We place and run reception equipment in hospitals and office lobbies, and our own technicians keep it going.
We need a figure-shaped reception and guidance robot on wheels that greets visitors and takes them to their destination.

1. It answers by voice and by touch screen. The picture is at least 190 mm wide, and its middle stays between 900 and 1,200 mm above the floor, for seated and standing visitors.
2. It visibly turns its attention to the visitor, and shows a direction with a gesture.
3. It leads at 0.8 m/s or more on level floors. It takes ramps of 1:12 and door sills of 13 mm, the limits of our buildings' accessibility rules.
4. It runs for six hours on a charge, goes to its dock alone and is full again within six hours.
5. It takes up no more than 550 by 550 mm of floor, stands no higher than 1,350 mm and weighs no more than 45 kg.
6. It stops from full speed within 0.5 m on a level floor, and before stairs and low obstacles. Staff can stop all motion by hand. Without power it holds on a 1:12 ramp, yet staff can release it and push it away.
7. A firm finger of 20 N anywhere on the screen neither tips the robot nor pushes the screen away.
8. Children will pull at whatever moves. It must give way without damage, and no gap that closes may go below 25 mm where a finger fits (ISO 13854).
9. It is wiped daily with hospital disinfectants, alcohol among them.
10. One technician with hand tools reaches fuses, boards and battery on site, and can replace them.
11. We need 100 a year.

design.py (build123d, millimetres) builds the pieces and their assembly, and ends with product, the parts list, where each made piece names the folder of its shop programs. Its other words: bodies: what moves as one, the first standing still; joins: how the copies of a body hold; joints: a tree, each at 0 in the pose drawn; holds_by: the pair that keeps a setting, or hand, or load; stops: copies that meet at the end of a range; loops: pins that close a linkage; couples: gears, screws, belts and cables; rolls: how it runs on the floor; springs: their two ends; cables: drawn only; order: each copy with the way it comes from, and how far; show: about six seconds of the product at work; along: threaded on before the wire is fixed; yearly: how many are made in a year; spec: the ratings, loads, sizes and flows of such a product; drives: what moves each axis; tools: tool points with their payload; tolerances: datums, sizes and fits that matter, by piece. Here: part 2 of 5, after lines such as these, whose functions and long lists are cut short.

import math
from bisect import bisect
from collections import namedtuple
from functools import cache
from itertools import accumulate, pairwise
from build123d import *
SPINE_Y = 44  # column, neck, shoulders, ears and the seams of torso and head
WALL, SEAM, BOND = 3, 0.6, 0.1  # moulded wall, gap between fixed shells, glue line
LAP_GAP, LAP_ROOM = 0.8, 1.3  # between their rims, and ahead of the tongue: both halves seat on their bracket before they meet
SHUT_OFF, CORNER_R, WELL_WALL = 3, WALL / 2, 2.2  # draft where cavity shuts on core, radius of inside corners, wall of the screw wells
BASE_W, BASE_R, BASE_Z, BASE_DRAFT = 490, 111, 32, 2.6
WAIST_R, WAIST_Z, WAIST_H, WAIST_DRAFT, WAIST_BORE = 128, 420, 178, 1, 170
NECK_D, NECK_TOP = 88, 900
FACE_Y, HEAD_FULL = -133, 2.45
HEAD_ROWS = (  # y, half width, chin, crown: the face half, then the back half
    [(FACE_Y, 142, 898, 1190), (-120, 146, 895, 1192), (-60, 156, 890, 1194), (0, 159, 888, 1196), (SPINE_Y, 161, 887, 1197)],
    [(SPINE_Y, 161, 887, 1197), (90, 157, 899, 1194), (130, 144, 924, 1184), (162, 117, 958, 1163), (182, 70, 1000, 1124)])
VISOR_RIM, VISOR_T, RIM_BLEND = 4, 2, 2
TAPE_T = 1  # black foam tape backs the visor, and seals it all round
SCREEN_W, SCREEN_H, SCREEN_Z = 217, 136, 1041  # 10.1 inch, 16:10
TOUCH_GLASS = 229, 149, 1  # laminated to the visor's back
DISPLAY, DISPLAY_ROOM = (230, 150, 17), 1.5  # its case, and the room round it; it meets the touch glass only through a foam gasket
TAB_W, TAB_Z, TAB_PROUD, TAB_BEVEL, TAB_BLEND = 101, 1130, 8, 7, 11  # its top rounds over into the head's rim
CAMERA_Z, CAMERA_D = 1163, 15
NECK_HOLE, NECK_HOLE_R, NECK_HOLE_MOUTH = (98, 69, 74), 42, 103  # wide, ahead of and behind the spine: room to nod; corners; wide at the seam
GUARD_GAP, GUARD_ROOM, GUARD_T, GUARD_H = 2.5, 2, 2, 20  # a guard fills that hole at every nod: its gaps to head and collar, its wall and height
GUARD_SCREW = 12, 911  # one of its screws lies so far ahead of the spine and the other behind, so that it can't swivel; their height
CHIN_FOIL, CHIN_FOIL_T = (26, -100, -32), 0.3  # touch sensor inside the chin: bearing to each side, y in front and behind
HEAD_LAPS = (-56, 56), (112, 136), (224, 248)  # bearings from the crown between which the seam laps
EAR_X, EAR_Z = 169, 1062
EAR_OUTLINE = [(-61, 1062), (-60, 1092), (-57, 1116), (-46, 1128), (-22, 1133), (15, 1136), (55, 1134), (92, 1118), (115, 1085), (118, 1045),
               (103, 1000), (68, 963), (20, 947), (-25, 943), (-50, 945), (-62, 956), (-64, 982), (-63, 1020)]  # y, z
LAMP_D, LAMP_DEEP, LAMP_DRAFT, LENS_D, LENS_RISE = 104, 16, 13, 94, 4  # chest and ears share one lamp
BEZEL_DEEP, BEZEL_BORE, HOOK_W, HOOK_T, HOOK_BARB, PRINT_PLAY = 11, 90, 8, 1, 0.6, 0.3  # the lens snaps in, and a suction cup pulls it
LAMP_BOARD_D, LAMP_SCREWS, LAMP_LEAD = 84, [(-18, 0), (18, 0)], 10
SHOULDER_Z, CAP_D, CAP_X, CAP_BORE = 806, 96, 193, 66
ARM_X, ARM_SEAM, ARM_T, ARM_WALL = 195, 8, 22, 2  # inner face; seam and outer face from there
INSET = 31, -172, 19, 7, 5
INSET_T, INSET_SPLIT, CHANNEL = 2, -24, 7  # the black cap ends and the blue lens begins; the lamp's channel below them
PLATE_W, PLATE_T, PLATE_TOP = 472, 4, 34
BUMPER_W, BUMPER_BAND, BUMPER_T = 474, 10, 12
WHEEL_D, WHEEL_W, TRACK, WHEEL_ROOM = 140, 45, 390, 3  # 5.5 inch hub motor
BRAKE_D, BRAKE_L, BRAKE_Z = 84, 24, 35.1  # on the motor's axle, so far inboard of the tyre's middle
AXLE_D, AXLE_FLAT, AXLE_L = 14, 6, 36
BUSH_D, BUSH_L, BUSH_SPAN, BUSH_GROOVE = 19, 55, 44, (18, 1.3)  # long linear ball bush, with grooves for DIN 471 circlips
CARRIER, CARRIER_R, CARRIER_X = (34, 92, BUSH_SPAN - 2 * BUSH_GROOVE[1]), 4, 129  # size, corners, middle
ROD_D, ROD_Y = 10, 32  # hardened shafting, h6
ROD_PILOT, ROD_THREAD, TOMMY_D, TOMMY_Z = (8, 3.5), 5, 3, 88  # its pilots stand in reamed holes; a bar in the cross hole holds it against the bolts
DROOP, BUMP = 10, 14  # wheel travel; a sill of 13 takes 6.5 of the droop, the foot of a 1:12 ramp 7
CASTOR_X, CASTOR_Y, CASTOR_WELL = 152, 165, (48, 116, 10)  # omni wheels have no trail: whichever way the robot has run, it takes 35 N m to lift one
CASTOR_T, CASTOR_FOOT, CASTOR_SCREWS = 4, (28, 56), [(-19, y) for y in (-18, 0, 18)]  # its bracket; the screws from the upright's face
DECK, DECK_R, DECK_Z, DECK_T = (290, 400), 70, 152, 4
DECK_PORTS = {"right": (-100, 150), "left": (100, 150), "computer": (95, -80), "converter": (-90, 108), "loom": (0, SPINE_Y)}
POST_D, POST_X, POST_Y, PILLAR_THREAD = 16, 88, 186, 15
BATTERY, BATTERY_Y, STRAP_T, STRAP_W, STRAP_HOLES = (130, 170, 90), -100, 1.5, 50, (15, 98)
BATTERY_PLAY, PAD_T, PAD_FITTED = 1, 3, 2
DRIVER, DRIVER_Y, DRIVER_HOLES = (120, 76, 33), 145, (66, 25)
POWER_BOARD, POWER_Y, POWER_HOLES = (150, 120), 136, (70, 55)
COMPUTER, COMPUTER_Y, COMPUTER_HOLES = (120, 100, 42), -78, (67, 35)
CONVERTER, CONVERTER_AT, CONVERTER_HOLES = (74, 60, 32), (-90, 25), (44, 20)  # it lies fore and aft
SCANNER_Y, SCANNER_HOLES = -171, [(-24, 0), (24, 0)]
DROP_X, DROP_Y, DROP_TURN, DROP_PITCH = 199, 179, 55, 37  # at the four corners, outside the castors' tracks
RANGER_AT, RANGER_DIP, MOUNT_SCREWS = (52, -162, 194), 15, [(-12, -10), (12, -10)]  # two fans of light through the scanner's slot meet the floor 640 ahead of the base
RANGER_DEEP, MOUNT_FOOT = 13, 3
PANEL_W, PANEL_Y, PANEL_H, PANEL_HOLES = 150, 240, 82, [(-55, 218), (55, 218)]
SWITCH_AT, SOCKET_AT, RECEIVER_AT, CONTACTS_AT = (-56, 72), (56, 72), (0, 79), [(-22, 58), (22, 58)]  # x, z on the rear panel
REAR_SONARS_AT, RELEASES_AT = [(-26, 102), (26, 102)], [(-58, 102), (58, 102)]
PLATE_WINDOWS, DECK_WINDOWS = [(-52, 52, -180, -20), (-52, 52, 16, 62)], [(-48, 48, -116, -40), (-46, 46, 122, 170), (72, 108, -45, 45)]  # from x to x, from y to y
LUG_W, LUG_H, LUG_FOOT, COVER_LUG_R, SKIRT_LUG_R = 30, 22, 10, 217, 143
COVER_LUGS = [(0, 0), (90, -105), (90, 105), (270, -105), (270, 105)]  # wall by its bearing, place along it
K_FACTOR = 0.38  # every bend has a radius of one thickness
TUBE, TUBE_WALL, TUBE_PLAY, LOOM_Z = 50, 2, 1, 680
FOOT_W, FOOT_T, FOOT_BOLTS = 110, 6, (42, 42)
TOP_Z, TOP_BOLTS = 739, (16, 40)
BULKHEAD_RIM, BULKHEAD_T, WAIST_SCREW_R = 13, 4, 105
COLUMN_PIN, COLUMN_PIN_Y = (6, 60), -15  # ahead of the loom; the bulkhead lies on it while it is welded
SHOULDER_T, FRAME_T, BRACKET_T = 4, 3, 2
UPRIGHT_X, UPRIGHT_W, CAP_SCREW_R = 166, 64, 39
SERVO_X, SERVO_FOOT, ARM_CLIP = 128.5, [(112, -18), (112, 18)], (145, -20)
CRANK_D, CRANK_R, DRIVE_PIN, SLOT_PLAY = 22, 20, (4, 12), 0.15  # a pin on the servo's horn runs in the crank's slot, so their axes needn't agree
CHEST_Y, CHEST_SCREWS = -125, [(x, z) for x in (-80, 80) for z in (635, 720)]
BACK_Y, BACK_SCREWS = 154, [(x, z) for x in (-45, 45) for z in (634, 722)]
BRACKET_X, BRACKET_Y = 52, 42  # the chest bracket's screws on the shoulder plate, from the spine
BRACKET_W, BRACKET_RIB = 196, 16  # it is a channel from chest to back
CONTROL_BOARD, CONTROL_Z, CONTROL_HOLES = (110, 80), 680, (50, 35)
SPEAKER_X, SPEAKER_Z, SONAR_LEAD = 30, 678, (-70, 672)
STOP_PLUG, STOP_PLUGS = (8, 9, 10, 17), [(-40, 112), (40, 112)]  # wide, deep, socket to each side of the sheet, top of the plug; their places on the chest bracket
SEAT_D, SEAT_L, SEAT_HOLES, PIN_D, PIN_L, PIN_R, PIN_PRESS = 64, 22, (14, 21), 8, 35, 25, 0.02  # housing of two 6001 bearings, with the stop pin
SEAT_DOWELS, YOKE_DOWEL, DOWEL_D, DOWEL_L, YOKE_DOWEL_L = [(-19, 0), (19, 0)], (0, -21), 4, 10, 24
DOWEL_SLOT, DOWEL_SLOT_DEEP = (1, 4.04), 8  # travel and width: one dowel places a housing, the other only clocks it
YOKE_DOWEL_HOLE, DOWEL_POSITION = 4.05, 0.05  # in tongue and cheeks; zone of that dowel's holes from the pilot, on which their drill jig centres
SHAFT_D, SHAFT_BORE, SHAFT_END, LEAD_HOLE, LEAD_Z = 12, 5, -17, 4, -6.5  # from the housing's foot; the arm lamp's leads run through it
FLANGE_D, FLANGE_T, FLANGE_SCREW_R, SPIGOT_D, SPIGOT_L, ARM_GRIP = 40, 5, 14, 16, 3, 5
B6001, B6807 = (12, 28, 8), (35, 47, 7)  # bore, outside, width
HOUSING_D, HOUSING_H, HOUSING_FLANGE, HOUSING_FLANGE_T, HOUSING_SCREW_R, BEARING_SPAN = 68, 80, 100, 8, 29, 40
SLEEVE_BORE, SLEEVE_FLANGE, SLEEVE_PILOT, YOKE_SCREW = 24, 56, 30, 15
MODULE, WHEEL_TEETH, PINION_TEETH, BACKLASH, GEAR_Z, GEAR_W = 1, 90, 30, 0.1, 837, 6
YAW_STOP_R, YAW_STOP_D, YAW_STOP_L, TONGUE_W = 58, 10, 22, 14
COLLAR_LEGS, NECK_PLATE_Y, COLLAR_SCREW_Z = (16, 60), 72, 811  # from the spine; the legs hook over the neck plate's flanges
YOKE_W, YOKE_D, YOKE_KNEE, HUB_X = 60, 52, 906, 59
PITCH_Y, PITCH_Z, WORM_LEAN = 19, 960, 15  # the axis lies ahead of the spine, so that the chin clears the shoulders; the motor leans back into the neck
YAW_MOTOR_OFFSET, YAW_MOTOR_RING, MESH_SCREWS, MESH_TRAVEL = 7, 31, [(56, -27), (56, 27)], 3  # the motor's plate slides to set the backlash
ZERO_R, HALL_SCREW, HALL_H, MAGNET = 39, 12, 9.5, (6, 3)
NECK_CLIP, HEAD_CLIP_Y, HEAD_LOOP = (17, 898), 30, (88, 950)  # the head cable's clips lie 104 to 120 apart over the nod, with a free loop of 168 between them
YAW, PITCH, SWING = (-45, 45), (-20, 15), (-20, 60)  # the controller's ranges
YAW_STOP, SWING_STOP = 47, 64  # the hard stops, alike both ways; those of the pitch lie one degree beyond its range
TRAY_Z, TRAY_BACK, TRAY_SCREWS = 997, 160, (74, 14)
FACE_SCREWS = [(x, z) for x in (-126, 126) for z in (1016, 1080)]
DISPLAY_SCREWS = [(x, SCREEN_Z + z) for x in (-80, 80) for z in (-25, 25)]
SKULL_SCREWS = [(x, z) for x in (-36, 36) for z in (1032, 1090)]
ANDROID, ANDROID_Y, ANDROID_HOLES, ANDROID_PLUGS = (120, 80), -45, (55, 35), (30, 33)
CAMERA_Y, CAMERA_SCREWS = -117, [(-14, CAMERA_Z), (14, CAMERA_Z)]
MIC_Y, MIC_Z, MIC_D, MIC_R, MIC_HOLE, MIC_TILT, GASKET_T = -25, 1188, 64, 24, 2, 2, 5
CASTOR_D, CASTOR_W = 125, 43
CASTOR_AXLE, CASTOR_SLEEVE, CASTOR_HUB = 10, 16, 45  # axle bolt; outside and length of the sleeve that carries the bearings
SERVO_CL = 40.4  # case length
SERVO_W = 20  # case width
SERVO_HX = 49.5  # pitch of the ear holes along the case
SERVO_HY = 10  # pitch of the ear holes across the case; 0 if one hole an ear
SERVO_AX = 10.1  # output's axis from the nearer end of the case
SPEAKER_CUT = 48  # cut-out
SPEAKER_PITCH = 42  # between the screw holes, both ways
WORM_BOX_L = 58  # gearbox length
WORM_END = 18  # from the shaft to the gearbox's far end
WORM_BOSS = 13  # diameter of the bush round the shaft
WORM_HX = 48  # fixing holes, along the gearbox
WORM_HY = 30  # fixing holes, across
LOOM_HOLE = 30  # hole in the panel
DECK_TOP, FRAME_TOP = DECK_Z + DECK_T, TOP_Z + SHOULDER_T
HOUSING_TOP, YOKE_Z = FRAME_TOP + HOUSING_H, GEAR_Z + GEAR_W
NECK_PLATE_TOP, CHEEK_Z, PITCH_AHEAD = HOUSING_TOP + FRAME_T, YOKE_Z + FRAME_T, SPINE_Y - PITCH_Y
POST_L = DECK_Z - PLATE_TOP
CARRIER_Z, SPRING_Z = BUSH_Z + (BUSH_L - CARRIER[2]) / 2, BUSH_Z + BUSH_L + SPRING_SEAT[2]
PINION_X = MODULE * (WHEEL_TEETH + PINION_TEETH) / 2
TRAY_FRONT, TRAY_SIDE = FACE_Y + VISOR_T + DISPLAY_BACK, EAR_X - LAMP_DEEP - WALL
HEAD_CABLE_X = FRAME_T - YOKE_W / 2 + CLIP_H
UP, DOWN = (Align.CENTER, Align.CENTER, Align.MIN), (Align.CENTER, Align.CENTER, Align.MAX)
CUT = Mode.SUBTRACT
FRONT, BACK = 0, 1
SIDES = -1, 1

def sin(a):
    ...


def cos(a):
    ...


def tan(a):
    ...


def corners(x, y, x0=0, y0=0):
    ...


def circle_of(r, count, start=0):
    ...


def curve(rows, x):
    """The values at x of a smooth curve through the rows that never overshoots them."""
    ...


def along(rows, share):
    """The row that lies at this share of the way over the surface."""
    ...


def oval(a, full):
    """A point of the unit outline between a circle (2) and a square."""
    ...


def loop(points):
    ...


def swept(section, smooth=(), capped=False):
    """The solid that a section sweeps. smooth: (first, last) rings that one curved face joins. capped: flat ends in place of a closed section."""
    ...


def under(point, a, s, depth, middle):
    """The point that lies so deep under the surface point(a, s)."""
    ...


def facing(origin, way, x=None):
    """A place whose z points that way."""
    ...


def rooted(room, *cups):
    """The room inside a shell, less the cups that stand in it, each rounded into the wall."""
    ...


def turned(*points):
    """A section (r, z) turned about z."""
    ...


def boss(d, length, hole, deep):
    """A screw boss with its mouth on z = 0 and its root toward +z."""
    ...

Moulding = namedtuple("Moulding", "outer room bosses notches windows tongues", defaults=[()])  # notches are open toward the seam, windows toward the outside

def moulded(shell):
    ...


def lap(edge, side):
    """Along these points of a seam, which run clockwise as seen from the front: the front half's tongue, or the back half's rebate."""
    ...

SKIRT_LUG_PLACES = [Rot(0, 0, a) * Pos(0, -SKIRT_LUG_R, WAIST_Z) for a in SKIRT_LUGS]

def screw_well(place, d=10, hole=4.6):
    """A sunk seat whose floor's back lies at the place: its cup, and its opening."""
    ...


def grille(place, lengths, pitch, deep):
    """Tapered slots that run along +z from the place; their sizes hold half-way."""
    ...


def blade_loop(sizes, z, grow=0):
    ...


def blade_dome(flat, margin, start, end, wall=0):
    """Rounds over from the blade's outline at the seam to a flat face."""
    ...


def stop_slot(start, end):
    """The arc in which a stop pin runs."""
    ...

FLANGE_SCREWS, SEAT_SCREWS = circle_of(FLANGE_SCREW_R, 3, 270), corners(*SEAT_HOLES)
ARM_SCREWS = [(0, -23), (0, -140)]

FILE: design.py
def make_arm_outer():
    floor, ledge = ARM_T - CHANNEL, ARM_T - INSET_T
    taper = lambda low, high, grow: Solid.make_loft([blade_loop(INSET, low, grow), blade_loop(INSET, high, grow + (high - low) * tan(2))], ruled=True)
    with BuildPart() as shell:
        add(blade_dome(INSET, 3, ARM_SEAM, ARM_T))
        add(blade_dome(INSET, 3, ARM_SEAM - 0.5, ledge - 0.6, ARM_WALL) - taper(floor - ARM_WALL, ARM_T, 0.5), mode=CUT)
        add(taper(ledge, ARM_T + 1, 0.2) + taper(floor, ledge + 1, -2), mode=CUT)
        Hole(8 / 2)  # for the lamp's leads
        with Locations(*ARM_SCREWS, *FLANGE_SCREWS):  # a key reaches the flange's screws from under the cap
            Hole(3.4 / 2)
    return shell.part


def inset(way):
    with BuildPart() as part:
        extrude(Face(blade_loop(INSET, 0)), amount=INSET_T, dir=(0, 0, 1))
        split(bisect_by=Plane((0, INSET_SPLIT + way * BOND, 0), z_dir=(0, way, 0)))
    return part.part


def make_arm_cap():
    return inset(1)


def make_arm_lens():
    return inset(-1)


# ======== Head

def head_at(row, a, inset=0):
    y, half, chin, crown = row
    s, c = oval(a, HEAD_FULL)
    return Vector((half - inset) * s, y, (chin + crown) / 2 + ((crown - chin) / 2 - inset) * c)


def head_body(side, depth, first, last):
    """Half of the head, so deep under its skin, from y = first to y = last."""
    rows = HEAD_ROWS[side]
    rows = [(first, *curve(rows, first)), *rows[1:]] if side == FRONT else rows
    point, sections, steps = lambda a, s: head_at(along(rows, s), a), [], 14
    for k in range(steps + 1):
        points = [under(point, a, k / steps, depth, (0, SPINE_Y, SCREEN_Z)) for a in range(-180, 180, 10)]
        sections.append(loop([Vector(p.X, {0: first, steps: last}.get(k, p.Y), p.Z) for p in points]))
    return Solid.make_loft(sections)


def head_side(y, z):
    """The head's half width at that place."""
    half, chin, crown = curve(HEAD_ROWS[y > SPINE_Y], y)
    return half * (1 - abs((2 * z - chin - crown) / (crown - chin)) ** HEAD_FULL) ** (1 / HEAD_FULL)


def head_notches(side):
    """What is open toward the seam: the neck and the ears."""
    way, reach = 1 if side else -1, NECK_HOLE[1 + side]
    flank = [(NECK_HOLE_MOUTH / 2 - y * tan(SHUT_OFF), way * y) for y in (-5, reach)]
    with BuildPart() as neck:
        with BuildSketch(Plane((0, SPINE_Y, 800))) as outline:
            Polygon(*flank, *[(-x, y) for x, y in flank[::-1]], align=None)
            fillet(outline.vertices().filter_by(lambda v: abs(v.Y) > 10), NECK_HOLE_R)
        extrude(amount=160, dir=(0, 0, 1))
    return [neck.part, *(facing((s * 120, SPINE_Y - way * 1.5, EAR_Z), (s, 0, 0), (0, -way, 0)) * Solid.make_cylinder(LAMP_D / 2 + 6, 150) for s in (-1, 1))]


def head_laps(side):
    return [lap([head_at(HEAD_ROWS[BACK][0], a) for a in range(first, last + 1, 2)], side) for first, last in HEAD_LAPS]


def neck_hole_edge(side, x):
    """Where the inner edge of the head's neck hole lies from the pitch axis: its distance, and its angle behind the plumb line."""
    corner = max(abs(x) - NECK_HOLE[0] / 2 + NECK_HOLE_R, 0)
    y = SPINE_Y + SIDES[side] * (NECK_HOLE[1 + side] - NECK_HOLE_R + math.sqrt(NECK_HOLE_R ** 2 - corner ** 2))
    half, chin, crown = curve(HEAD_ROWS[side], y)
    z = (chin + crown) / 2 - (crown - chin) / 2 * (1 - abs(x / half) ** HEAD_FULL) ** (1 / HEAD_FULL) + WALL
    return math.hypot(y - PITCH_Y, PITCH_Z - z), math.degrees(math.atan2(y - PITCH_Y, PITCH_Z - z))


GUARD_SCREW_PLACES = [facing((s * (YOKE_W / 2 + WALL), SPINE_Y + s * GUARD_SCREW[0], GUARD_SCREW[1]), (s, 0, 0)) for s in SIDES]


def make_neck_guard():
    """A cap over the neck, with two bands round the pitch axis along which the edge of the head's hole slides."""
    bore, roof, half = NECK_D / 2 + GUARD_ROOM, NECK_TOP + GUARD_ROOM, NECK_HOLE[0] / 2 - 4
    with BuildPart() as guard:
        for side, way in enumerate(SIDES):
            outer = [(x, neck_hole_edge(side, x * (half + 1.5) / half)[0] - GUARD_GAP) for x in (half * sin(a) for a in range(-90, 91, 15))]
            with BuildSketch(Plane((0, PITCH_Y, PITCH_Z), (1, 0, 0), (0, cos(WORM_LEAN), sin(WORM_LEAN)))):
                with BuildLine():
                    skin = Spline(*outer)
                    lining = Spline(*[skin @ (k / 12) + (skin % (k / 12)).cross(Vector(0, 0, GUARD_T)) for k in range(13)])
                    Line(skin @ 0, lining @ 0)
                    Line(skin @ 1, lining @ 1)
                make_face()
            revolve(axis=Axis((0, PITCH_Y, PITCH_Z), (way, 0, 0)), revolution_arc=abs(neck_hole_edge(side, 0)[1] + PITCH[side] - WORM_LEAN) + 3)
        split(bisect_by=Plane.XY.offset(roof + GUARD_T - GUARD_H))
        with Locations((0, SPINE_Y, roof + GUARD_T)):
            Cylinder(bore + GUARD_T, GUARD_H, align=DOWN)
        with Locations((0, SPINE_Y, roof)):
            Cylinder(bore, 3 * GUARD_H, align=DOWN, mode=CUT)
        with BuildSketch(Plane((0, SPINE_Y - 3, roof))):  # the yoke and the pitch motor pass through
            RectangleRounded(YOKE_W + 2 * PRINT_PLAY, YOKE_D + 8, 1)
        extrude(amount=GUARD_T, mode=CUT)
        with Locations(*GUARD_SCREW_PLACES):
            with Locations((0, 5)):
                Box(12, GUARD_SCREW[1] + 5 - roof, WALL, align=(Align.CENTER, Align.MAX, Align.MAX))
            Hole(3.4 / 2, WALL)
    return guard.part


def visor_outline(grow=0):
    """Seen from the front; y is the height."""
    return Face(loop([Vector(p.X, p.Z, 0) for p in (head_at(HEAD_ROWS[FRONT][0], a, VISOR_RIM - grow) for a in range(180, -180, -10))]))


FACE_PLACE = facing((0, FACE_Y + VISOR_T, 0), (0, -1, 0))  # the visor's back
MIC_PLACE = Pos(0, MIC_Y, MIC_Z) * Rot(MIC_TILT, 0, 0)
MIC_PORTS = [(x, MIC_Y + y) for x, y in circle_of(MIC_R, 6)]


def face_windows(room):
    """For the display, with so much room all round, and for the camera."""
    with BuildSketch() as windows:
        with Locations((0, SCREEN_Z)):
            RectangleRounded(DISPLAY[0] + 2 * room, DISPLAY[1] + 2 * room, 4 + room)
        with Locations((0, CAMERA_Z)):
            Circle(CAMERA_D / 2 + 0.5)
    return windows.sketch


def head_front_shell():
    toward_face = lambda x, y, z: facing((x, y, z), (0, -1, 0))
    bosses = [toward_face(x, TRAY_FRONT, z) * boss(9, 18, 5, 15) for x, z in FACE_SCREWS] + [toward_face(x, CAMERA_Y, z) * boss(6, 11, 2.3, 9.5) for x, z in CAMERA_SCREWS]
    with BuildPart() as openings:
        extrude(Pos(0, 0, -TAPE_T) * visor_outline(0.3), amount=TAPE_T + VISOR_T + 1, dir=(0, 0, 1))
        extrude(face_windows(DISPLAY_ROOM), amount=-TAPE_T - WALL - 1)
    outer, room = head_body(FRONT, 0, FACE_Y, SPINE_Y - LAP_GAP / 2), head_body(FRONT, WALL, FACE_Y + VISOR_T + TAPE_T + WALL, SPINE_Y + 1)
    outer, room = (body.fillet(r, body.faces().sort_by(Axis.Y)[0].edges()) for body, r in ((outer, RIM_BLEND), (room, CORNER_R)))
    return Moulding(outer, room, bosses, head_notches(FRONT), [FACE_PLACE * openings.part], head_laps(FRONT))


def make_head_front():
    with BuildPart() as front:
        add(moulded(head_front_shell()))
        with Locations(*[(x, y, MIC_Z) for x, y in MIC_PORTS]):
            Cylinder(MIC_HOLE / 2, 20, align=UP, mode=CUT)
    return front.part


def head_back_shell():
    end = HEAD_ROWS[BACK][-1][0]
    wells = [screw_well(facing((x, TRAY_BACK, z), (0, 1, 0))) for x, z in SKULL_SCREWS]
    vents = grille(facing((0, end - WALL - 1, EAR_Z), (0, 1, 0)), (36, 70, 80, 70, 36), 8, 6)
    return Moulding(head_body(BACK, 0, SPINE_Y + LAP_GAP / 2, end), rooted(head_body(BACK, WALL, SPINE_Y - 1, end - WALL), *(w[0] for w in wells)), [],
                    head_notches(BACK) + head_laps(BACK), [w[1] for w in wells] + [vents])


def make_head_back():
    return moulded(head_back_shell())


def ear_rings(hand):
    """From the back of the lamp's seat out over the head, up the edge, and in again to the seat's floor."""
    count, seat = 4 * len(EAR_OUTLINE), LAMP_D / 2 + BOND
    outline = Edge.make_spline([Vector(y - SPINE_Y, z - EAR_Z) for y, z in EAR_OUTLINE], periodic=True)
    sections = []
    for k in range(count):
        edge = outline @ (k / count)
        at = lambda p, x: Vector(hand * x, SPINE_Y + p.X, EAR_Z + p.Y)
        skin = lambda p: head_side(SPINE_Y + p.X, EAR_Z + p.Y) + 0.4
        out, rim = edge.normalized(), edge.normalized() * (seat + WALL)
        bulge = [(p := edge + (rim - edge) * s, skin(p) + s * s * (EAR_X - WALL - skin(rim))) for s in (0, 0.25, 0.5, 0.75, 1)]
        floor = seat - LAMP_DEEP * tan(LAMP_DRAFT)
        sections.append([at(out * (floor + 2.4), TRAY_SIDE), *(at(p, x) for p, x in bulge[::-1]), *(at(p - out * 0.2, x + WALL) for p, x in bulge),
                         at(out * seat, EAR_X), at(out * floor, EAR_X - LAMP_DEEP)])
    return list(zip(*sections))


def ear_holes(hand):
    return [facing((hand * TRAY_SIDE, SPINE_Y + y, EAR_Z + z), (hand, 0, 0)) * Pos(0, 0, -1) * Solid.make_cylinder(d / 2, WALL + 2)
            for d, places in ((3.4, LAMP_SCREWS), (LAMP_LEAD, [(0, 0)])) for y, z in places]


def ear_cover(hand):
    with BuildPart() as cover:
        add(swept(ear_rings(hand), [(1, 5), (6, 10)], capped=True))
        add(ear_holes(hand), mode=CUT)
    return cover.part


def make_ear_cover_left():
    return ear_cover(1)


def make_ear_cover_right():
    return ear_cover(-1)


def make_visor():
    with BuildPart() as visor:
        with BuildSketch():
            add(visor_outline())
            with Locations((0, TAB_Z + 50)):
                RectangleRounded(TAB_W + 0.6, 100.6, 1, mode=CUT)
        extrude(amount=VISOR_T)
    return visor.part


def make_visor_tape():
    with BuildPart() as tape:
        extrude(visor_outline(), amount=TAPE_T, dir=(0, 0, 1))
        extrude(face_windows(0), amount=TAPE_T, mode=CUT)
    return tape.part


def make_display_gasket():
    """Foam round the picture, squeezed by a third."""
    with BuildPart() as gasket:
        with BuildSketch():
            RectangleRounded(*TOUCH_GLASS[:2], 4)
            RectangleRounded(SCREEN_W + 1, SCREEN_H + 1, 1, mode=CUT)
        extrude(amount=PAD_T)
    return gasket.part


def make_camera_tab():
    crown, front = HEAD_ROWS[FRONT][0][3], VISOR_T + TAB_PROUD
    with BuildPart() as tab:
        with BuildSketch():
            with Locations((0, TAB_Z + 50)):
                RectangleRounded(TAB_W, 100, 1)
            add(visor_outline(), mode=Mode.INTERSECT)
        extrude(amount=VISOR_T)
        for z, bevel in ((VISOR_T, 0), (VISOR_T + 0.65 * TAB_PROUD, 0.35 * TAB_BEVEL), (front, TAB_BEVEL)):
            with BuildSketch(Plane.XY.offset(z)):
                with Locations((0, TAB_Z + 50)):
                    RectangleRounded(TAB_W - 2 * bevel, 100 - 2 * bevel, 1 + bevel / 2)
        loft()
        extrude(visor_outline(VISOR_RIM - RIM_BLEND), amount=2 * front, dir=(0, 0, 1), mode=Mode.INTERSECT)
        with BuildSketch(Plane.YZ):
            with BuildLine():
                blend = TangentArc((crown - TAB_BLEND, front), (crown - RIM_BLEND / 2, VISOR_T), tangent=(1, -0.1))
                Polyline(blend @ 1, (crown + 1, VISOR_T), (crown + 1, front + 1), (crown - TAB_BLEND, front + 1), blend @ 0)
            make_face()
        extrude(amount=TAB_W, both=True, mode=CUT)
        with Locations((0, CAMERA_Z - 4)):
            Box(TAB_W - 2 * TAB_BEVEL - 2, 38, front - 2.5, align=UP, mode=CUT)
        with Locations((0, CAMERA_Z)):
            Hole(CAMERA_D / 2 + 0.3)
    return tab.part


def chin(a, y, depth):
    """A point so far off the inside of the chin, so many degrees from its middle."""
    return under(lambda b, s: head_at((s, *curve(HEAD_ROWS[FRONT], s)), 180 - b), a, y, WALL + depth, (0, y, SCREEN_Z))


CHIN_CHIP = chin(-4, (CHIN_FOIL[1] + CHIN_FOIL[2]) / 2, BOND + CHIN_FOIL_T / 2)


# ======== Sheet metal. Holes of 3, 4 and 6 are tapped, one diameter deep or more; 4.2, 5.4, 6.4 and 8.7 take clinch parts.

# A bend: direction from +x, distance of its line, 1 up or -1 down; the outermost first. Holes of the reamed sizes are made in a jig, after bending.
Blank = namedtuple("Blank", "flat t bends reamed", defaults=[(), ()])
DOWEL_TIGHT, DOWEL_EASY = DOWEL_D - PIN_PRESS, DOWEL_D + PIN_PRESS


def allowance(t):
    return math.pi / 2 * (1 + K_FACTOR) * t


def unrolled(t, *legs):
    """The flat length of legs that are measured over their outsides."""
    return sum(legs) - (len(legs) - 1) * (4 * t - allowance(t))


def bend(t, direction, *legs, up=1):
    return direction, unrolled(t, *legs) - 2 * t + allowance(t) / 2, up


def holes(d, places):
    return [Face(Wire.make_circle(d / 2, Plane((x, y, 0)))) for x, y in places]


def strip(x0, x1, y0, y1, r=5):
    with BuildSketch() as sketch:
        with Locations(((x0 + x1) / 2, (y0 + y1) / 2)):
            RectangleRounded(abs(x1 - x0), abs(y1 - y0), r)
    return sketch.sketch


def folded(blank):
    flat, t, bends, _ = blank
    sheet = Solid.extrude(flat.face(), (0, 0, t))
    for direction, line, up in bends:
        way = Vector(cos(direction), sin(direction))
        start, end = way * (line - allowance(t) / 2), way * (line + allowance(t) / 2)
        axis = Axis(start + (0, 0, 2 * t if up > 0 else -t), way.cross(Vector(0, 0, up)))
        stays, flange = sheet.split(Plane(start, z_dir=-way)), sheet.split(Plane(end, z_dir=way))
        knee = Solid.revolve(stays.faces().sort_by(Axis((0, 0, 0), way))[-1], 90, axis)
        sheet = stays.fuse(knee, flange.translate(start - end).rotate(axis, 90), tol=1e-5).solid()
    with BuildPart() as part:
        add(sheet)
    return part.part


CASTORS, POSTS, RODS = corners(CASTOR_X, CASTOR_Y), corners(POST_X, POST_Y), corners(CARRIER_X, ROD_Y)
CASTOR_FEET = [Pos(x, y, PLATE_TOP) * Rot(0, 0, 180 * (x < 0)) * Pos(-CASTOR_HUB / 2, 0) for x, y in CASTORS]
CASTOR_HOLES = [tuple((foot * Pos(*at)).position)[:2] for foot in CASTOR_FEET for at in CASTOR_SCREWS]
SENSOR_EARS, STRAP_SCREWS = [(s * DROP_PITCH / 2, 0) for s in SIDES], corners(*STRAP_HOLES, 0, BATTERY_Y)
DROP_PLACES = [Pos(x, y) * Rot(0, 0, -math.copysign(DROP_TURN, x * y)) for x, y in corners(DROP_X, DROP_Y)]
DROP_SCREWS = [tuple((place * Pos(*ear)).position)[:2] for place in DROP_PLACES for ear in SENSOR_EARS]
RANGER_SCREWS = [(s * RANGER_AT[0] + x, RANGER_AT[1] + y) for s in SIDES for x, y in MOUNT_SCREWS]
COVER_LUG_PLACES = [Rot(0, 0, a) * Pos(x, -COVER_LUG_R, PLATE_TOP) for a, x in COVER_LUGS]
CASE_SCREWS = corners(*COMPUTER_HOLES, 0, COMPUTER_Y) + corners(*DRIVER_HOLES, 0, DRIVER_Y) + corners(*CONVERTER_HOLES[::-1], *CONVERTER_AT)
SERVO_HOLES = corners(SERVO_HX / 2, SERVO_HY / 2, SERVO_AX - SERVO_CL / 2)
WORM_HOLES = corners(WORM_HX / 2, WORM_HY / 2, WORM_END - WORM_BOX_L / 2)
YAW_MOTOR_HOLES = [(x, y - YAW_MOTOR_OFFSET) for x, y in circle_of(YAW_MOTOR_RING / 2, 3, 30)]


def chassis_plate_blank():
    with BuildSketch() as flat:
        RectangleRounded(PLATE_W, PLATE_W, BASE_R - (BASE_W - PLATE_W) / 2)
        for s in SIDES:  # wells of the wheel and its brake
            outside, inside = (s * (TRACK / 2 + way * (WHEEL_W / 2 + WHEEL_ROOM)) for way in (1, -1))
            add([strip(inside, outside, -WHEEL_D / 2, WHEEL_D / 2, 4), strip(s * (CARRIER_X + CARRIER[0] / 2 - 2), outside, -BRAKE_D / 2, BRAKE_D / 2, 4)], mode=CUT)
        with Locations(*DROP_PLACES):
            RectangleRounded(28, 14, 2, mode=CUT)
        with Locations(*CASTORS):
            RectangleRounded(*CASTOR_WELL, mode=CUT)
        add([strip(*window, 12) for window in PLATE_WINDOWS], mode=CUT)
        add(holes(6.6, POSTS) + holes(ROD_PILOT[0], RODS) + holes(4, CASTOR_HOLES), mode=CUT)
        add(holes(4.5, [(p.position.X, p.position.Y) for p in COVER_LUG_PLACES]), mode=CUT)
        add(holes(4, STRAP_SCREWS + PANEL_HOLES), mode=CUT)
        add(holes(3, DROP_SCREWS) + holes(4.2, corners(*POWER_HOLES, 0, POWER_Y)), mode=CUT)
    return Blank(flat.sketch, PLATE_T, reamed=[ROD_PILOT[0]])


def make_chassis_plate():
    return folded(chassis_plate_blank())


def make_bumper():
    """A quarter of the dark rim."""
    r = BASE_R - (BASE_W - BUMPER_W) / 2
    with BuildPart() as bumper:
        with BuildSketch():
            RectangleRounded(BUMPER_W, BUMPER_W, r)
            RectangleRounded(BUMPER_W - 2 * BUMPER_BAND, BUMPER_W - 2 * BUMPER_BAND, r - BUMPER_BAND, mode=CUT)
            with Locations((SEAM / 2, SEAM / 2)):
                Rectangle(BUMPER_W, BUMPER_W, align=Align.MIN, mode=Mode.INTERSECT)
        extrude(amount=BUMPER_T)
    return bumper.part


def hat_bends(t, half, height):
    return [*(bend(t, a, half, height, up=-1) for a in (90, 270)), *(bend(t, a, half) for a in (90, 270))]


def castor_bracket_blank():
    t, (foot, wide), axle = CASTOR_T, CASTOR_FOOT, unrolled(CASTOR_T, 0, CASTOR_D / 2 - PLATE_TOP)
    with BuildSketch() as flat:
        add(strip(-foot, axle + 14, -wide / 2, wide / 2, 6))
        add(holes(4.5, CASTOR_SCREWS) + holes(CASTOR_AXLE + 0.5, [(axle, 0)]), mode=CUT)
    return Blank(flat.sketch, t, [bend(t, 0, 0)])


def make_castor_bracket():
    return folded(castor_bracket_blank())


def battery_tray_blank():
    t, half = STRAP_T, BATTERY[0] / 2 + BATTERY_PLAY + STRAP_T
    with BuildSketch() as flat:
        RectangleRounded(2 * unrolled(t, half, 22), 2 * STRAP_HOLES[1] + 16, 6)
        add(holes(4.5, corners(*STRAP_HOLES)), mode=CUT)
    return Blank(flat.sketch, t, [bend(t, 0, half), bend(t, 180, half)])


def make_battery_tray():
    return folded(battery_tray_blank())


def battery_strap_blank():
    t, half, height = STRAP_T, BATTERY[1] / 2 + BATTERY_PLAY + STRAP_T, BATTERY[2] + PAD_FITTED + STRAP_T
    screw = unrolled(t, half, height, STRAP_HOLES[1] - half + t)
    with BuildSketch() as flat:
        RectangleRounded(STRAP_W, 2 * screw + 16, 5)
        add(holes(4.5, corners(STRAP_HOLES[0], screw)), mode=CUT)
    return Blank(flat.sketch, t, hat_bends(t, half, height))


def make_battery_strap():
    return folded(battery_strap_blank())


def make_battery_pad():
    """Foam under the strap, squeezed by a third."""
    with BuildPart() as pad:
        with BuildSketch():
            RectangleRounded(STRAP_W - 4, BATTERY[1] - 20, 4)
        extrude(amount=PAD_T)
    return pad.part


def rear_panel_blank():
    t = BRACKET_T
    up = lambda x, z: (x, unrolled(t, PANEL_Y, z - PLATE_TOP))
    with BuildSketch() as flat:
        add(strip(-PANEL_W / 2, PANEL_W / 2, PANEL_HOLES[0][1] - 9, unrolled(t, PANEL_Y, PANEL_H)))
        add(holes(4.5, PANEL_HOLES) + holes(23, [up(*SWITCH_AT)]) + holes(12.3, [up(*p) for p in (SOCKET_AT, RECEIVER_AT, *CONTACTS_AT, *REAR_SONARS_AT, *RELEASES_AT)]), mode=CUT)
    return Blank(flat.sketch, t, [bend(t, 90, PANEL_Y)])


def make_rear_panel():
    return folded(rear_panel_blank())


def deck_blank():
    with BuildSketch() as flat:
        RectangleRounded(*DECK, DECK_R)
        add(holes(LOOM_HOLE, DECK_PORTS.values()) + holes(6.6, [*POSTS, (-CARRIER_X, 0), (CARRIER_X, 0)]) + holes(ROD_PILOT[0], RODS), mode=CUT)
        add([strip(*window, 12) for window in DECK_WINDOWS], mode=CUT)
        add(holes(8.7, corners(*FOOT_BOLTS, 0, SPINE_Y)) + holes(4, CASE_SCREWS), mode=CUT)
        add(holes(3, [(x, SCANNER_Y + y) for x, y in SCANNER_HOLES] + RANGER_SCREWS), mode=CUT)
    return Blank(flat.sketch, DECK_T, reamed=[ROD_PILOT[0]])


def make_deck():
    return folded(deck_blank())


RANGER = facing((0, 0, RANGER_AT[2] - DECK_TOP), (0, -cos(RANGER_DIP), -sin(RANGER_DIP)))  # a floor sensor's window, from its mount


def make_sensor_mount():
    seat = RANGER * Pos(0, 0, -RANGER_DEEP)
    low, high, back = (tuple((seat * Pos(0, y, z)).position)[1:] for y, z in ((-7, 0), (7, 0), (7, -10)))
    with BuildPart() as mount:
        with BuildSketch(Plane.YZ):
            Polygon((-16, 0), (25, 0), (25, low[1] + 8), back, high, low, (low[0], 2 * MOUNT_FOOT), (low[0] - MOUNT_FOOT, MOUNT_FOOT), (-16, MOUNT_FOOT), align=None)
        extrude(amount=DROP_PITCH / 2 + 4, both=True)
        with Locations(*MOUNT_SCREWS):
            Hole(3.4 / 2)
        with Locations(seat), Locations(*SENSOR_EARS):
            Hole(2.3 / 2, 9)
    return mount.part


def column_foot_blank():
    with BuildSketch() as flat:
        RectangleRounded(FOOT_W, FOOT_W, 12)
        add(holes(40, [(0, 0)]) + holes(6.6, corners(*FOOT_BOLTS)), mode=CUT)
    return Blank(flat.sketch, FOOT_T)


def make_column_foot():
    return folded(column_foot_blank())


def column_top_blank():
    with BuildSketch() as flat:
        Circle(HOUSING_FLANGE / 2 + 3)
        add(holes(36, [(0, 0)]) + holes(6, corners(*TOP_BOLTS)), mode=CUT)
    return Blank(flat.sketch, FOOT_T)


def make_column_top():
    return folded(column_top_blank())


def bulkhead_blank():
    screws = circle_of(WAIST_SCREW_R, 4, 45) + [(p.position.X, p.position.Y) for p in SKIRT_LUG_PLACES]
    with BuildSketch() as flat:
        with Locations(*screws):
            Circle(BULKHEAD_RIM)
        make_hull()
        with Locations((TUBE_PLAY / 2, SPINE_Y + TUBE_PLAY / 2)):  # two sides locate the tube, the others leave room for its tolerance
            RectangleRounded(TUBE + TUBE_PLAY, TUBE + TUBE_PLAY, 2 * TUBE_WALL, mode=CUT)
        add(holes(70, [(-80, -5), (80, -5), (0, -35)]) + holes(40, [(0, 103)]) + holes(4, screws), mode=CUT)
    return Blank(flat.sketch, BULKHEAD_T)


def make_bulkhead():
    return folded(bulkhead_blank())


COLUMN_Z = DECK_TOP + FOOT_T
COLUMN_L, COLUMN_PIN_Z = TOP_Z - FOOT_T - COLUMN_Z, WAIST_Z - BULKHEAD_T - COLUMN_PIN[0] / 2

def make_column():
    with BuildPart() as column:
        with BuildSketch():
            RectangleRounded(TUBE, TUBE, 2 * TUBE_WALL)
            RectangleRounded(TUBE - 2 * TUBE_WALL, TUBE - 2 * TUBE_WALL, TUBE_WALL, mode=CUT)
        extrude(amount=COLUMN_L)
        with Locations(facing((0, 0, LOOM_Z - COLUMN_Z), (0, -1, 0))):
            Cylinder(LOOM_HOLE / 2, TUBE, align=UP, mode=CUT)
        with Locations(facing((0, COLUMN_PIN_Y, COLUMN_PIN_Z - COLUMN_Z), (1, 0, 0))):
            Hole((COLUMN_PIN[0] - PIN_PRESS) / 2)
    return column.part


def seat_holes(x):
    """For a bearing housing on a flange that bends up along x."""
    return holes(B6001[1] - 4, [(x, 0)]) + holes(3, corners(*SEAT_HOLES[::-1], x)) + holes(DOWEL_TIGHT, [(x + v, u) for u, v in SEAT_DOWELS])


def shoulder_plate_blank():
    t, axis = SHOULDER_T, unrolled(SHOULDER_T, UPRIGHT_X, SHOULDER_Z - TOP_Z)
    with BuildSketch() as flat:
        RectangleRounded(2 * (axis + CAP_SCREW_R + 6), UPRIGHT_W, 28)
        half = [(BRACKET_X + 10, -BRACKET_Y - 9), (SERVO_X, -UPRIGHT_W / 2), (SERVO_X, UPRIGHT_W / 2), (BRACKET_X + 10, BRACKET_Y + 9)]
        Polygon(*half, *[(-x, -y) for x, y in half], align=None)
        add(holes(36, [(0, 0)]) + holes(6.6, corners(*TOP_BOLTS)) + holes(4, corners(BRACKET_X, BRACKET_Y) + corners(*SERVO_FOOT[1])), mode=CUT)
        for s in (-1, 1):
            add(seat_holes(s * axis) + holes(3.4, [(s * axis + k * CAP_SCREW_R, 0) for k in (-1, 1)]), mode=CUT)
    return Blank(flat.sketch, t, [bend(t, 0, UPRIGHT_X), bend(t, 180, UPRIGHT_X)], [DOWEL_TIGHT])


def make_shoulder_plate():
    return folded(shoulder_plate_blank())


def servo_bracket_blank():
    t, axis = FRAME_T, unrolled(FRAME_T, SERVO_X, SHOULDER_Z - FRAME_TOP)
    with BuildSketch() as flat:
        add(strip(SERVO_FOOT[0][0] - 8, axis + 22, -25, 25))
        add(strip(axis + SERVO_AX - SERVO_CL - 0.4, axis + SERVO_AX + 0.4, -SERVO_W / 2 - 0.4, SERVO_W / 2 + 0.4, 0.5), mode=CUT)  # standard servo, 40 x 20
        add(holes(4.5, SERVO_FOOT) + holes(3, [(axis + x, y) for x, y in SERVO_HOLES]), mode=CUT)
    return Blank(flat.sketch, t, [bend(t, 0, SERVO_X)])


def make_servo_bracket():
    return folded(servo_bracket_blank())


SPEAKER_SCREWS = [p for s in SIDES for p in corners(SPEAKER_PITCH / 2, SPEAKER_PITCH / 2, s * SPEAKER_X, SPEAKER_Z)]


def chest_bracket_blank():
    """A channel across the shoulder plate, round the neck housing; one end hangs down behind the chest, the other inside the back."""
    t, ahead, behind = BRACKET_T, SPINE_Y - CHEST_Y, BACK_Y - SPINE_Y
    chest = lambda x, z: (x, unrolled(t, ahead, FRAME_TOP + t - z))
    back = lambda x, z: (x, -unrolled(t, behind, FRAME_TOP + t - z))
    rib, (wide, front), (_, rear) = unrolled(t, BRACKET_W / 2, BRACKET_RIB), chest(*CHEST_SCREWS[2]), back(*BACK_SCREWS[2])
    with BuildSketch() as flat:
        add([strip(-rib, rib, 14 - behind, ahead - 14, 3), strip(-wide - 10, wide + 10, 0, front + 10, 8), strip(-BRACKET_X - 10, BRACKET_X + 10, rear - 10, 0, 8)])
        add(holes(HOUSING_FLANGE + 2, [(0, 0)]) + holes(4.5, corners(BRACKET_X, BRACKET_Y)), mode=CUT)
        add([strip(-46, 46, 82, ahead - 22, 12), *holes(LOOM_HOLE, [chest(*SONAR_LEAD)])], mode=CUT)  # for the cables
        with Locations(*[(x, SPINE_Y - y) for x, y in STOP_PLUGS]):
            Rectangle(STOP_PLUG[0] + 0.2, STOP_PLUG[1] + 0.2, mode=CUT)
        add(holes(4.5, [chest(*p) for p in CHEST_SCREWS]) + holes(4.2, [chest(*p) for p in corners(*CONTROL_HOLES, 0, CONTROL_Z)]), mode=CUT)
        add(holes(5.4, [back(*p) for p in BACK_SCREWS]) + holes(4.2, [back(*p) for p in SPEAKER_SCREWS]), mode=CUT)
        add(holes(SPEAKER_CUT, [back(s * SPEAKER_X, SPEAKER_Z) for s in SIDES]), mode=CUT)
    return Blank(flat.sketch, t, [*(bend(t, a, BRACKET_W / 2, up=-1) for a in (0, 180)), bend(t, 90, ahead), bend(t, 270, behind)])


def make_chest_bracket():
    return folded(chest_bracket_blank())


STOP_BEARING = 180 - YAW_STOP - math.degrees(math.asin((TONGUE_W + YAW_STOP_D) / 2 / YAW_STOP_R))
YAW_STOPS = [(YAW_STOP_R * cos(STOP_BEARING), s * YAW_STOP_R * sin(STOP_BEARING)) for s in (-1, 1)]


def neck_plate_blank():
    """Holds the upper bearing down, and carries the yaw motor's plate, the yaw stops and the collar."""
    t, (x, y), collar = FRAME_T, MESH_SCREWS[1], unrolled(FRAME_T, NECK_PLATE_Y, NECK_PLATE_TOP - COLLAR_SCREW_Z)
    with BuildSketch() as flat:
        RectangleRounded(100, 2 * NECK_PLATE_Y - 20, 22)
        RectangleRounded(2 * COLLAR_LEGS[0] + 14, 2 * collar + 12, 4)
        add(strip(-ZERO_R - HALL_SCREW - 7, x + 8, -y - 8, y + 8, 6))
        add(strip(x - 8, x + 30, 8 - y, y - 8), mode=CUT)
        add(holes(43, [(0, 0)]) + holes(4.5, circle_of(HOUSING_SCREW_R, 4, 45)) + holes(5.4, MESH_SCREWS) + holes(6.6, YAW_STOPS), mode=CUT)
        add(holes(3, [(-ZERO_R - HALL_SCREW, 0), *corners(COLLAR_LEGS[0], collar)]), mode=CUT)
        add(holes(13, corners(*TOP_BOLTS)), mode=CUT)  # for the housing's bolts and their driver
    return Blank(flat.sketch, t, [bend(t, a, NECK_PLATE_Y, up=-1) for a in (90, 270)])


def make_neck_plate():
    return folded(neck_plate_blank())


def motor_plate_blank():
    x, y = MESH_SCREWS[1]
    with BuildSketch() as flat:
        add(strip(x - 10, PINION_X + 30, -y - 8, y + 8, 8))
        add(holes(12.6, [(PINION_X, 0)]) + holes(3.4, [(PINION_X - v, u) for u, v in YAW_MOTOR_HOLES]), mode=CUT)
        with Locations(*MESH_SCREWS):
            SlotCenterToCenter(MESH_TRAVEL, 4.5, mode=CUT)
    return Blank(flat.sketch, FRAME_T)


def make_motor_plate():
    return folded(motor_plate_blank())


YOKE_REAMED = [SLEEVE_PILOT, YOKE_DOWEL_HOLE]


def yoke_holes(ahead=-1):
    """For the neck sleeve's pilot, screws and dowel. ahead: the way along y in which the robot looks."""
    return holes(SLEEVE_PILOT, [(0, 0)]) + holes(4.5, corners(YOKE_SCREW, YOKE_SCREW)) + holes(YOKE_DOWEL_HOLE, [(0, -ahead * YOKE_DOWEL[1])])


def stop_tongue_blank():
    """It swings between the yaw stops, and shuts the zero magnet in."""
    with BuildSketch() as flat:
        Circle(SLEEVE_FLANGE / 2)
        add(strip(-YAW_STOP_R - 6, 0, -TONGUE_W / 2, TONGUE_W / 2, 3))
        add(yoke_holes(), mode=CUT)
    return Blank(flat.sketch, FRAME_T, reamed=YOKE_REAMED)


def make_stop_tongue():
    return folded(stop_tongue_blank())


def cheek(z, top, ahead, cutouts, reamed):
    """Half of the neck's yoke, from its foot at that height to so far above the axis. It is cranked forward above the neck."""
    t, half, off = FRAME_T, ahead * YOKE_D / 2, ahead * PITCH_AHEAD
    up = lambda height: unrolled(t, YOKE_W / 2, height - z)
    heel, knee, axis = 2 * t + 1 - YOKE_W / 2, up(YOKE_KNEE), up(PITCH_Z)
    with BuildSketch() as flat:
        outline = [(heel, -half), (knee + 10, -half), (axis, off - half), (axis + top, off - half), (axis + top, off + half), (axis - YOKE_D / 2, off + half), (knee, half), (heel, half)]
        Polygon(*outline[::ahead], align=None)
        fillet(flat.vertices(), 8)
        add(yoke_holes(ahead) + holes(3, [(up(GUARD_SCREW[1]), GUARD_SCREW[0])]), mode=CUT)
        with Locations((axis, off)):
            add(cutouts, mode=CUT)
    return Blank(flat.sketch, t, [bend(t, 0, YOKE_W / 2)], [*YOKE_REAMED, reamed])


def motor_cheek_blank():
    screws = [tuple(Vector(p).rotate(Axis.Z, -WORM_LEAN))[:2] for p in WORM_HOLES]
    return cheek(CHEEK_Z, WORM_END + 6, -1, holes(WORM_BOSS, [(0, 0)]) + holes(4.5, screws), WORM_BOSS)


def make_motor_cheek():
    return folded(motor_cheek_blank())


def bearing_cheek_blank():
    return cheek(CHEEK_Z + FRAME_T, SEAT_HOLES[1] + 8, 1, seat_holes(0), DOWEL_TIGHT)


def make_bearing_cheek():
    return folded(bearing_cheek_blank())


def head_bracket_blank():
    t, axis, screw = BRACKET_T, unrolled(BRACKET_T, 0, TRAY_Z - PITCH_Z), HUB_X - TRAY_SCREWS[0]
    with BuildSketch() as flat:
        add(strip(screw - 10, axis + PIN_R + 10, -24, 24, 8))
        add(holes(5.4, [(screw, s * TRAY_SCREWS[1]) for s in (-1, 1)]), mode=CUT)
        with Locations((axis, 0)):
            add(holes(SPIGOT_D + 0.3, [(0, 0)]) + holes(4.5, circle_of(FLANGE_SCREW_R, 3, 180)), mode=CUT)
            add(stop_slot(*PITCH), mode=CUT)
    return Blank(flat.sketch, t, [bend(t, 0, 0)])


def make_head_bracket():
    return folded(head_bracket_blank())


def head_frame_blank():
    """A tray with four flanges: for the face, the back and the ears."""
    t, front, back = BRACKET_T, SPINE_Y - TRAY_FRONT, TRAY_BACK - SPINE_Y
    face = lambda x, z: (x, -unrolled(t, front, z - TRAY_Z))
    ear, wide = unrolled(t, TRAY_SIDE, EAR_Z - TRAY_Z), FACE_SCREWS[-1][0] + 8
    with BuildSketch() as flat:
        half = [(wide, 16 - front), (TRAY_SIDE - 12, -26), (TRAY_SIDE - 12, 26), (48, back - 16)]
        Polygon(*half, *[(-x, y) for x, y in half[::-1]], align=None)
        add(strip(-wide, wide, face(0, FACE_SCREWS[-1][1] + 10)[1], 0, 8))
        add(strip(-48, 48, 0, unrolled(t, back, SKULL_SCREWS[-1][1] + 12 - TRAY_Z), 8))
        RectangleRounded(2 * ear + 28, 52, 8)
        add(holes(4.5, [face(*p) for p in FACE_SCREWS + DISPLAY_SCREWS] + corners(*TRAY_SCREWS, 0, -PITCH_AHEAD)) + holes(50, [face(0, SCREEN_Z)]), mode=CUT)
        add(holes(5.4, [(x, unrolled(t, back, z - TRAY_Z)) for x, z in SKULL_SCREWS]) + holes(54, [(0, unrolled(t, back, EAR_Z - TRAY_Z))]), mode=CUT)
        add(holes(4.2, corners(ear, LAMP_SCREWS[1][0]) + corners(*ANDROID_HOLES, 0, ANDROID_Y - SPINE_Y)) + holes(LAMP_LEAD, [(-ear, 0), (ear, 0)]), mode=CUT)
        add(strip(HEAD_CABLE_X - 15, HEAD_CABLE_X + 15, HEAD_CLIP_Y + 20 - SPINE_Y, HEAD_LOOP[0] + 28 - SPINE_Y, 8), mode=CUT)  # the head cable's loop swings free in it
    return Blank(flat.sketch, t, [bend(t, 0, TRAY_SIDE), bend(t, 180, TRAY_SIDE), bend(t, 90, back), bend(t, 270, front)])


def make_head_frame():
    return folded(head_frame_blank())


def make_mic_gasket():
    # Its tape seals it and bends it to the crown; it is drawn flat
    with BuildPart() as gasket:
        Cylinder(MIC_D / 2, GASKET_T, align=UP)
        with PolarLocations(MIC_R, len(MIC_PORTS)):
            Hole(5.5 / 2)
    return gasket.part


# ======== Turned and milled pieces

def pillar(d, length, ends):
    """Round bar, tapped M6 in those ends."""
    with BuildPart() as part:
        Cylinder(d / 2, length, align=UP)
        chamfer(part.edges().filter_by(GeomType.CIRCLE), 0.5)
        with Locations(*[facing((0, 0, length * (way > 0)), (0, 0, -way)) for way in ends]):
            Cylinder(6 / 2, PILLAR_THREAD, align=UP, mode=CUT)
            Cylinder(5 / 2, PILLAR_THREAD + 3, align=UP, mode=CUT)
    return part.part


BUMP_STOP_L = DECK_Z - CARRIER_Z - CARRIER[2] - BUMP


def make_post():
    return pillar(POST_D, POST_L, (-1, 1))


def rod_section():
    """The guide rod's lower pilot and shoulder; the upper end is alike."""
    r, pilot, end = ROD_D / 2, ROD_PILOT[0] / 2 - 0.01, -ROD_PILOT[1]
    return [(pilot - 0.5, end), (pilot, end + 0.5), (pilot, 0), (r - 0.2, 0), (r, 0.6)]


def make_guide_rod():
    section = rod_section()
    with BuildPart() as rod:
        add(turned((0, section[0][1]), *section, (section[-1][0], POST_L / 2), (0, POST_L / 2)))
        with Locations((0, 0, section[0][1])):
            Cylinder(ROD_THREAD / 2, PILLAR_THREAD + 6, align=UP, mode=CUT)
            Cylinder(4.2 / 2, PILLAR_THREAD + 9, align=UP, mode=CUT)
        mirror(about=Plane.XY.offset(POST_L / 2))
        with Locations(facing((0, 0, TOMMY_Z), (1, 0, 0))):
            Hole(TOMMY_D / 2)
    return rod.part


def make_bump_stop():
    return pillar(POST_D, BUMP_STOP_L, (1,))


def make_yaw_stop():
    return pillar(YAW_STOP_D, YAW_STOP_L, (1,))


AXLE_SCREWS, AXLE_H = [(-8, 0), (8, 0)], WHEEL_D / 2 - CARRIER_Z


def make_wheel_carrier():
    with BuildPart() as carrier:
        Box(*CARRIER, align=UP)
        fillet(carrier.edges().filter_by(Axis.Z), CARRIER_R)
        with GridLocations(0, 2 * ROD_Y, 1, 2):
            Hole(BUSH_D / 2)  # H7
        with Locations(facing((0, 0, AXLE_H), (1, 0, 0))):
            Hole(AXLE_D / 2)  # H7
        chamfer(carrier.edges().filter_by(GeomType.CIRCLE).filter_by(lambda e: e.radius > 5), 0.5)
        with Locations(*[(x, y, AXLE_H) for x, y in AXLE_SCREWS]):
            Cylinder(6 / 2, CARRIER[2], align=UP, mode=CUT)
    return carrier.part


def seat_sections():
    """Outside and bore of the bearing housing, from its foot to its middle; the other half is alike."""
    r, seat = SEAT_D / 2, B6001[1] / 2 - 0.004
    return [(r - 0.5, 0), (r, 0.5), (r, SEAT_L / 2)], [(seat + 0.4, 0), (seat, 0.4), (seat, B6001[2]), (seat - 2, B6001[2]), (seat - 2, SEAT_L / 2)]


def make_bearing_housing():
    outside, bore = seat_sections()
    with BuildPart() as housing:
        add(turned(*outside, *bore[::-1]))  # M7 seats of two 6001
        mirror(about=Plane.XY.offset(SEAT_L / 2))
        with Locations(*SEAT_SCREWS):
            Hole(3.4 / 2)
        with Locations((0, PIN_R, SEAT_L)):
            CounterSinkHole((PIN_D - PIN_PRESS) / 2, PIN_D / 2 + 0.5, counter_sink_angle=90)
        with Locations(facing((*SEAT_DOWELS[0], 0), (0, 0, -1))):
            CounterSinkHole(DOWEL_EASY / 2, DOWEL_D / 2 + 0.5, counter_sink_angle=90)
        with BuildSketch():
            with Locations(SEAT_DOWELS[1]):
                SlotCenterToCenter(*DOWEL_SLOT)
        extrude(amount=DOWEL_SLOT_DEEP, mode=CUT)
        chamfer(housing.edges(Select.LAST).group_by(Axis.Z)[0], 0.5)
    return housing.part


# Bore, outside and length of the spacers: between the inner rings, and pressed into the yaw wheel
BEARING_SPACER, YAW_SPACER = (B6001[0] + 0.2, 16, SEAT_L - 2 * B6001[2]), (B6807[0] + 0.2, 38.5, BEARING_SPAN - 2 * B6807[2])
YOKE_SPACER = 4.5, 7.08, GEAR_W


def make_bearing_spacer():
    return ring(*BEARING_SPACER[:2], 0, BEARING_SPACER[2])


def make_yaw_spacer():
    return ring(*YAW_SPACER[:2], 0, YAW_SPACER[2])


def make_yoke_spacer():
    """It takes a screw's clamping force past the plastic wheel."""
    return ring(*YOKE_SPACER[:2], 0, YOKE_SPACER[2])


FLANGE_FACE = ARM_X - UPRIGHT_X
SHAFT_FLAT, CLIP_GROOVE, MAGNET_SEAT = (5, 8), (9, 1.2), (MAGNET[0] + 0.1, 2)  # height over the axis and length; diameter and width; diameter and depth


def shaft_sections():
    """The stub shaft from its inner end to its flange, and from its spigot to the flange."""
    r, flange, spigot, back, top = SHAFT_D / 2 - 0.005, FLANGE_D / 2, SPIGOT_D / 2, FLANGE_FACE - FLANGE_T, FLANGE_FACE + SPIGOT_L  # g6: it slides in by hand
    return ([(r - 0.5, SHAFT_END), (r, SHAFT_END + 0.5), (r, SEAT_L), (spigot, SEAT_L), (spigot, back), (flange, back)],
            [(spigot - 0.4, top), (spigot, top - 0.4), (spigot, FLANGE_FACE), (flange, FLANGE_FACE)])


def make_stub_shaft():
    (journal, spigot), bore, seat, floor = shaft_sections(), SHAFT_BORE / 2, MAGNET_SEAT[0] / 2, SHAFT_END + MAGNET_SEAT[1]
    with BuildPart() as shaft:
        add(turned((bore, floor + (seat - bore) / tan(59)), (seat, floor), (seat, SHAFT_END), *journal, *spigot[::-1], (bore, spigot[0][1])))
        add(ring(CLIP_GROOVE[0], 2 * SHAFT_D, -CLIP_GROOVE[1], 0), mode=CUT)  # DIN 6799 size 9
        with Locations((0, SHAFT_FLAT[0], SHAFT_END)):
            Box(SHAFT_D, SHAFT_D, SHAFT_FLAT[1], align=(Align.CENTER, Align.MIN, Align.MIN), mode=CUT)
        with Locations(facing((0, 0, LEAD_Z), (0, -1, 0))):
            Cylinder(LEAD_HOLE / 2, SHAFT_D, align=UP, mode=CUT)
        with Locations(*FLANGE_SCREWS):
            Hole(4 / 2)
    return shaft.part


CRANK_T, CRANK_L, CRANK_SLOT = SHAFT_FLAT[1], CRANK_R + CRANK_D / 2 + 6, CRANK_R - 3


def make_crank():
    with BuildPart() as crank:
        with BuildSketch():
            with Locations(((CRANK_L - CRANK_D) / 2, 0)):
                SlotOverall(CRANK_L, CRANK_D)
            SlotCenterPoint((CRANK_L, 0), (CRANK_SLOT, 0), DRIVE_PIN[0] + SLOT_PLAY, mode=CUT)
        extrude(amount=CRANK_T)
        with Locations((0, 0, CRANK_T)):
            CounterSinkHole(SHAFT_D / 2, SHAFT_D / 2 + 0.5, counter_sink_angle=90)  # H7
        with Locations(facing((0, 0, CRANK_T / 2), (0, 1, 0))):
            Cylinder(4 / 2, CRANK_D, align=UP, mode=CUT)
    return crank.part


def housing_sections():
    """The neck housing's outside and upper seat from the top, and its lower seat from the bottom."""
    r, flange, seat, low = HOUSING_D / 2, HOUSING_FLANGE / 2, B6807[1] / 2 - 0.01, HOUSING_H - BEARING_SPAN
    return ([(r - 0.5, HOUSING_H), (r, HOUSING_H - 0.5), (r, HOUSING_FLANGE_T), (flange - 0.5, HOUSING_FLANGE_T), (flange, HOUSING_FLANGE_T - 0.5), (flange, 0)],
            [(seat + 0.4, HOUSING_H), (seat, HOUSING_H - 0.4), (seat, HOUSING_H - B6807[2]), (seat - 1.5, HOUSING_H - B6807[2]), (seat - 1.5, low + B6807[2])],
            [(seat + 2, 0), (seat + 2, low - 2), (seat, low), (seat, low + B6807[2])])


def make_neck_housing():
    outside, upper, lower = housing_sections()
    with BuildPart() as housing:
        add(turned(*outside, *lower, *upper[::-1]))  # N7 seats of two 6807
        with Locations(*corners(*TOP_BOLTS)):
            Hole(6.6 / 2)
        with Locations(*[(x, y, HOUSING_H) for x, y in circle_of(HOUSING_SCREW_R, 4, 45)]):
            Hole(4 / 2, 10)
            Hole(3.3 / 2, 13)
    return housing.part


SLEEVE_SHOULDER = 6
SLEEVE_FACE = GEAR_Z - HOUSING_TOP
SLEEVE_TOP = SLEEVE_FACE + GEAR_W + 3 * FRAME_T
CIRCLIP_GROOVE = 33, 1.6  # DIN 471, 35 x 1.5


def sleeve_sections():
    """The neck sleeve from its lower end to its flange, and from its pilot to the flange; z = 0 stands on the upper bearing."""
    r, end, pilot = B6807[0] / 2 - 0.008, -BEARING_SPAN - 5, SLEEVE_PILOT / 2 - 0.02  # g6
    return ([(r - 0.8, end), (r, end + 0.8), (r, 0), (r + 1.5, 0), (r + 1.5, SLEEVE_SHOULDER), (SLEEVE_FLANGE / 2, SLEEVE_SHOULDER)],
            [(pilot - 0.5, SLEEVE_TOP), (pilot, SLEEVE_TOP - 0.5), (pilot, SLEEVE_FACE), (SLEEVE_FLANGE / 2, SLEEVE_FACE)])


def make_neck_sleeve():
    journal, pilot = sleeve_sections()
    with BuildPart() as sleeve:
        add(turned((SLEEVE_BORE / 2, journal[0][1]), *journal, *pilot[::-1], (SLEEVE_BORE / 2, SLEEVE_TOP)))
        add(ring(CIRCLIP_GROOVE[0], SLEEVE_FLANGE, -BEARING_SPAN - CIRCLIP_GROOVE[1], -BEARING_SPAN), mode=CUT)
        with Locations(*corners(YOKE_SCREW, YOKE_SCREW)):
            Hole(4 / 2)
        with Locations((*YOKE_DOWEL, SLEEVE_FACE)):
            Hole(DOWEL_TIGHT / 2, SLEEVE_FACE - SLEEVE_SHOULDER)
    return sleeve.part


def teeth(count):
    """An involute spur gear of 20 degrees, with a tooth on +x."""
    pitch = MODULE * count / 2
    base, root, tip = pitch * cos(20), pitch - 1.25 * MODULE, pitch + MODULE
    involute = lambda r: math.degrees(math.tan(math.acos(base / r)) - math.acos(base / r)) if r > base else 0
    half = lambda r: 90 / count - math.degrees(BACKLASH / 2 / pitch) + involute(pitch) - involute(r)
    at = lambda r, a: (r * cos(a), r * sin(a))
    with BuildSketch() as outline:
        with BuildLine():
            for a in (k * 360 / count for k in range(count)):
                for way in (-1, 1):
                    ThreePointArc(*[at(r, a + way * half(r)) for r in (root, pitch, tip)])
                Line(at(tip, a - half(tip)), at(tip, a + half(tip)))
                Line(at(root, a + half(root)), at(root, a + 360 / count - half(root)))
        make_face()
    return outline.sketch


def make_yaw_wheel():
    r = MAGNET_SEAT[0] / 2
    pocket = turned((0, MAGNET[1]), (r, MAGNET[1]), (r, -BOND), (0, -BOND - r / tan(59)))  # of the zero magnet
    with BuildPart() as wheel:
        extrude(teeth(WHEEL_TEETH), amount=GEAR_W, dir=(0, 0, 1))
        Hole(SLEEVE_PILOT / 2)
        with Locations(*corners(YOKE_SCREW, YOKE_SCREW)):
            Hole(round(YOKE_SPACER[1]) / 2)
        with Locations(YOKE_DOWEL):
            Hole(DOWEL_EASY / 2)
        add(Pos(-ZERO_R, 0, GEAR_W - MAGNET[1]) * pocket, mode=CUT)
    return wheel.part


PINION_HUB, PINION_BORE, PINION_W = (22, 7), 6, GEAR_W + 1
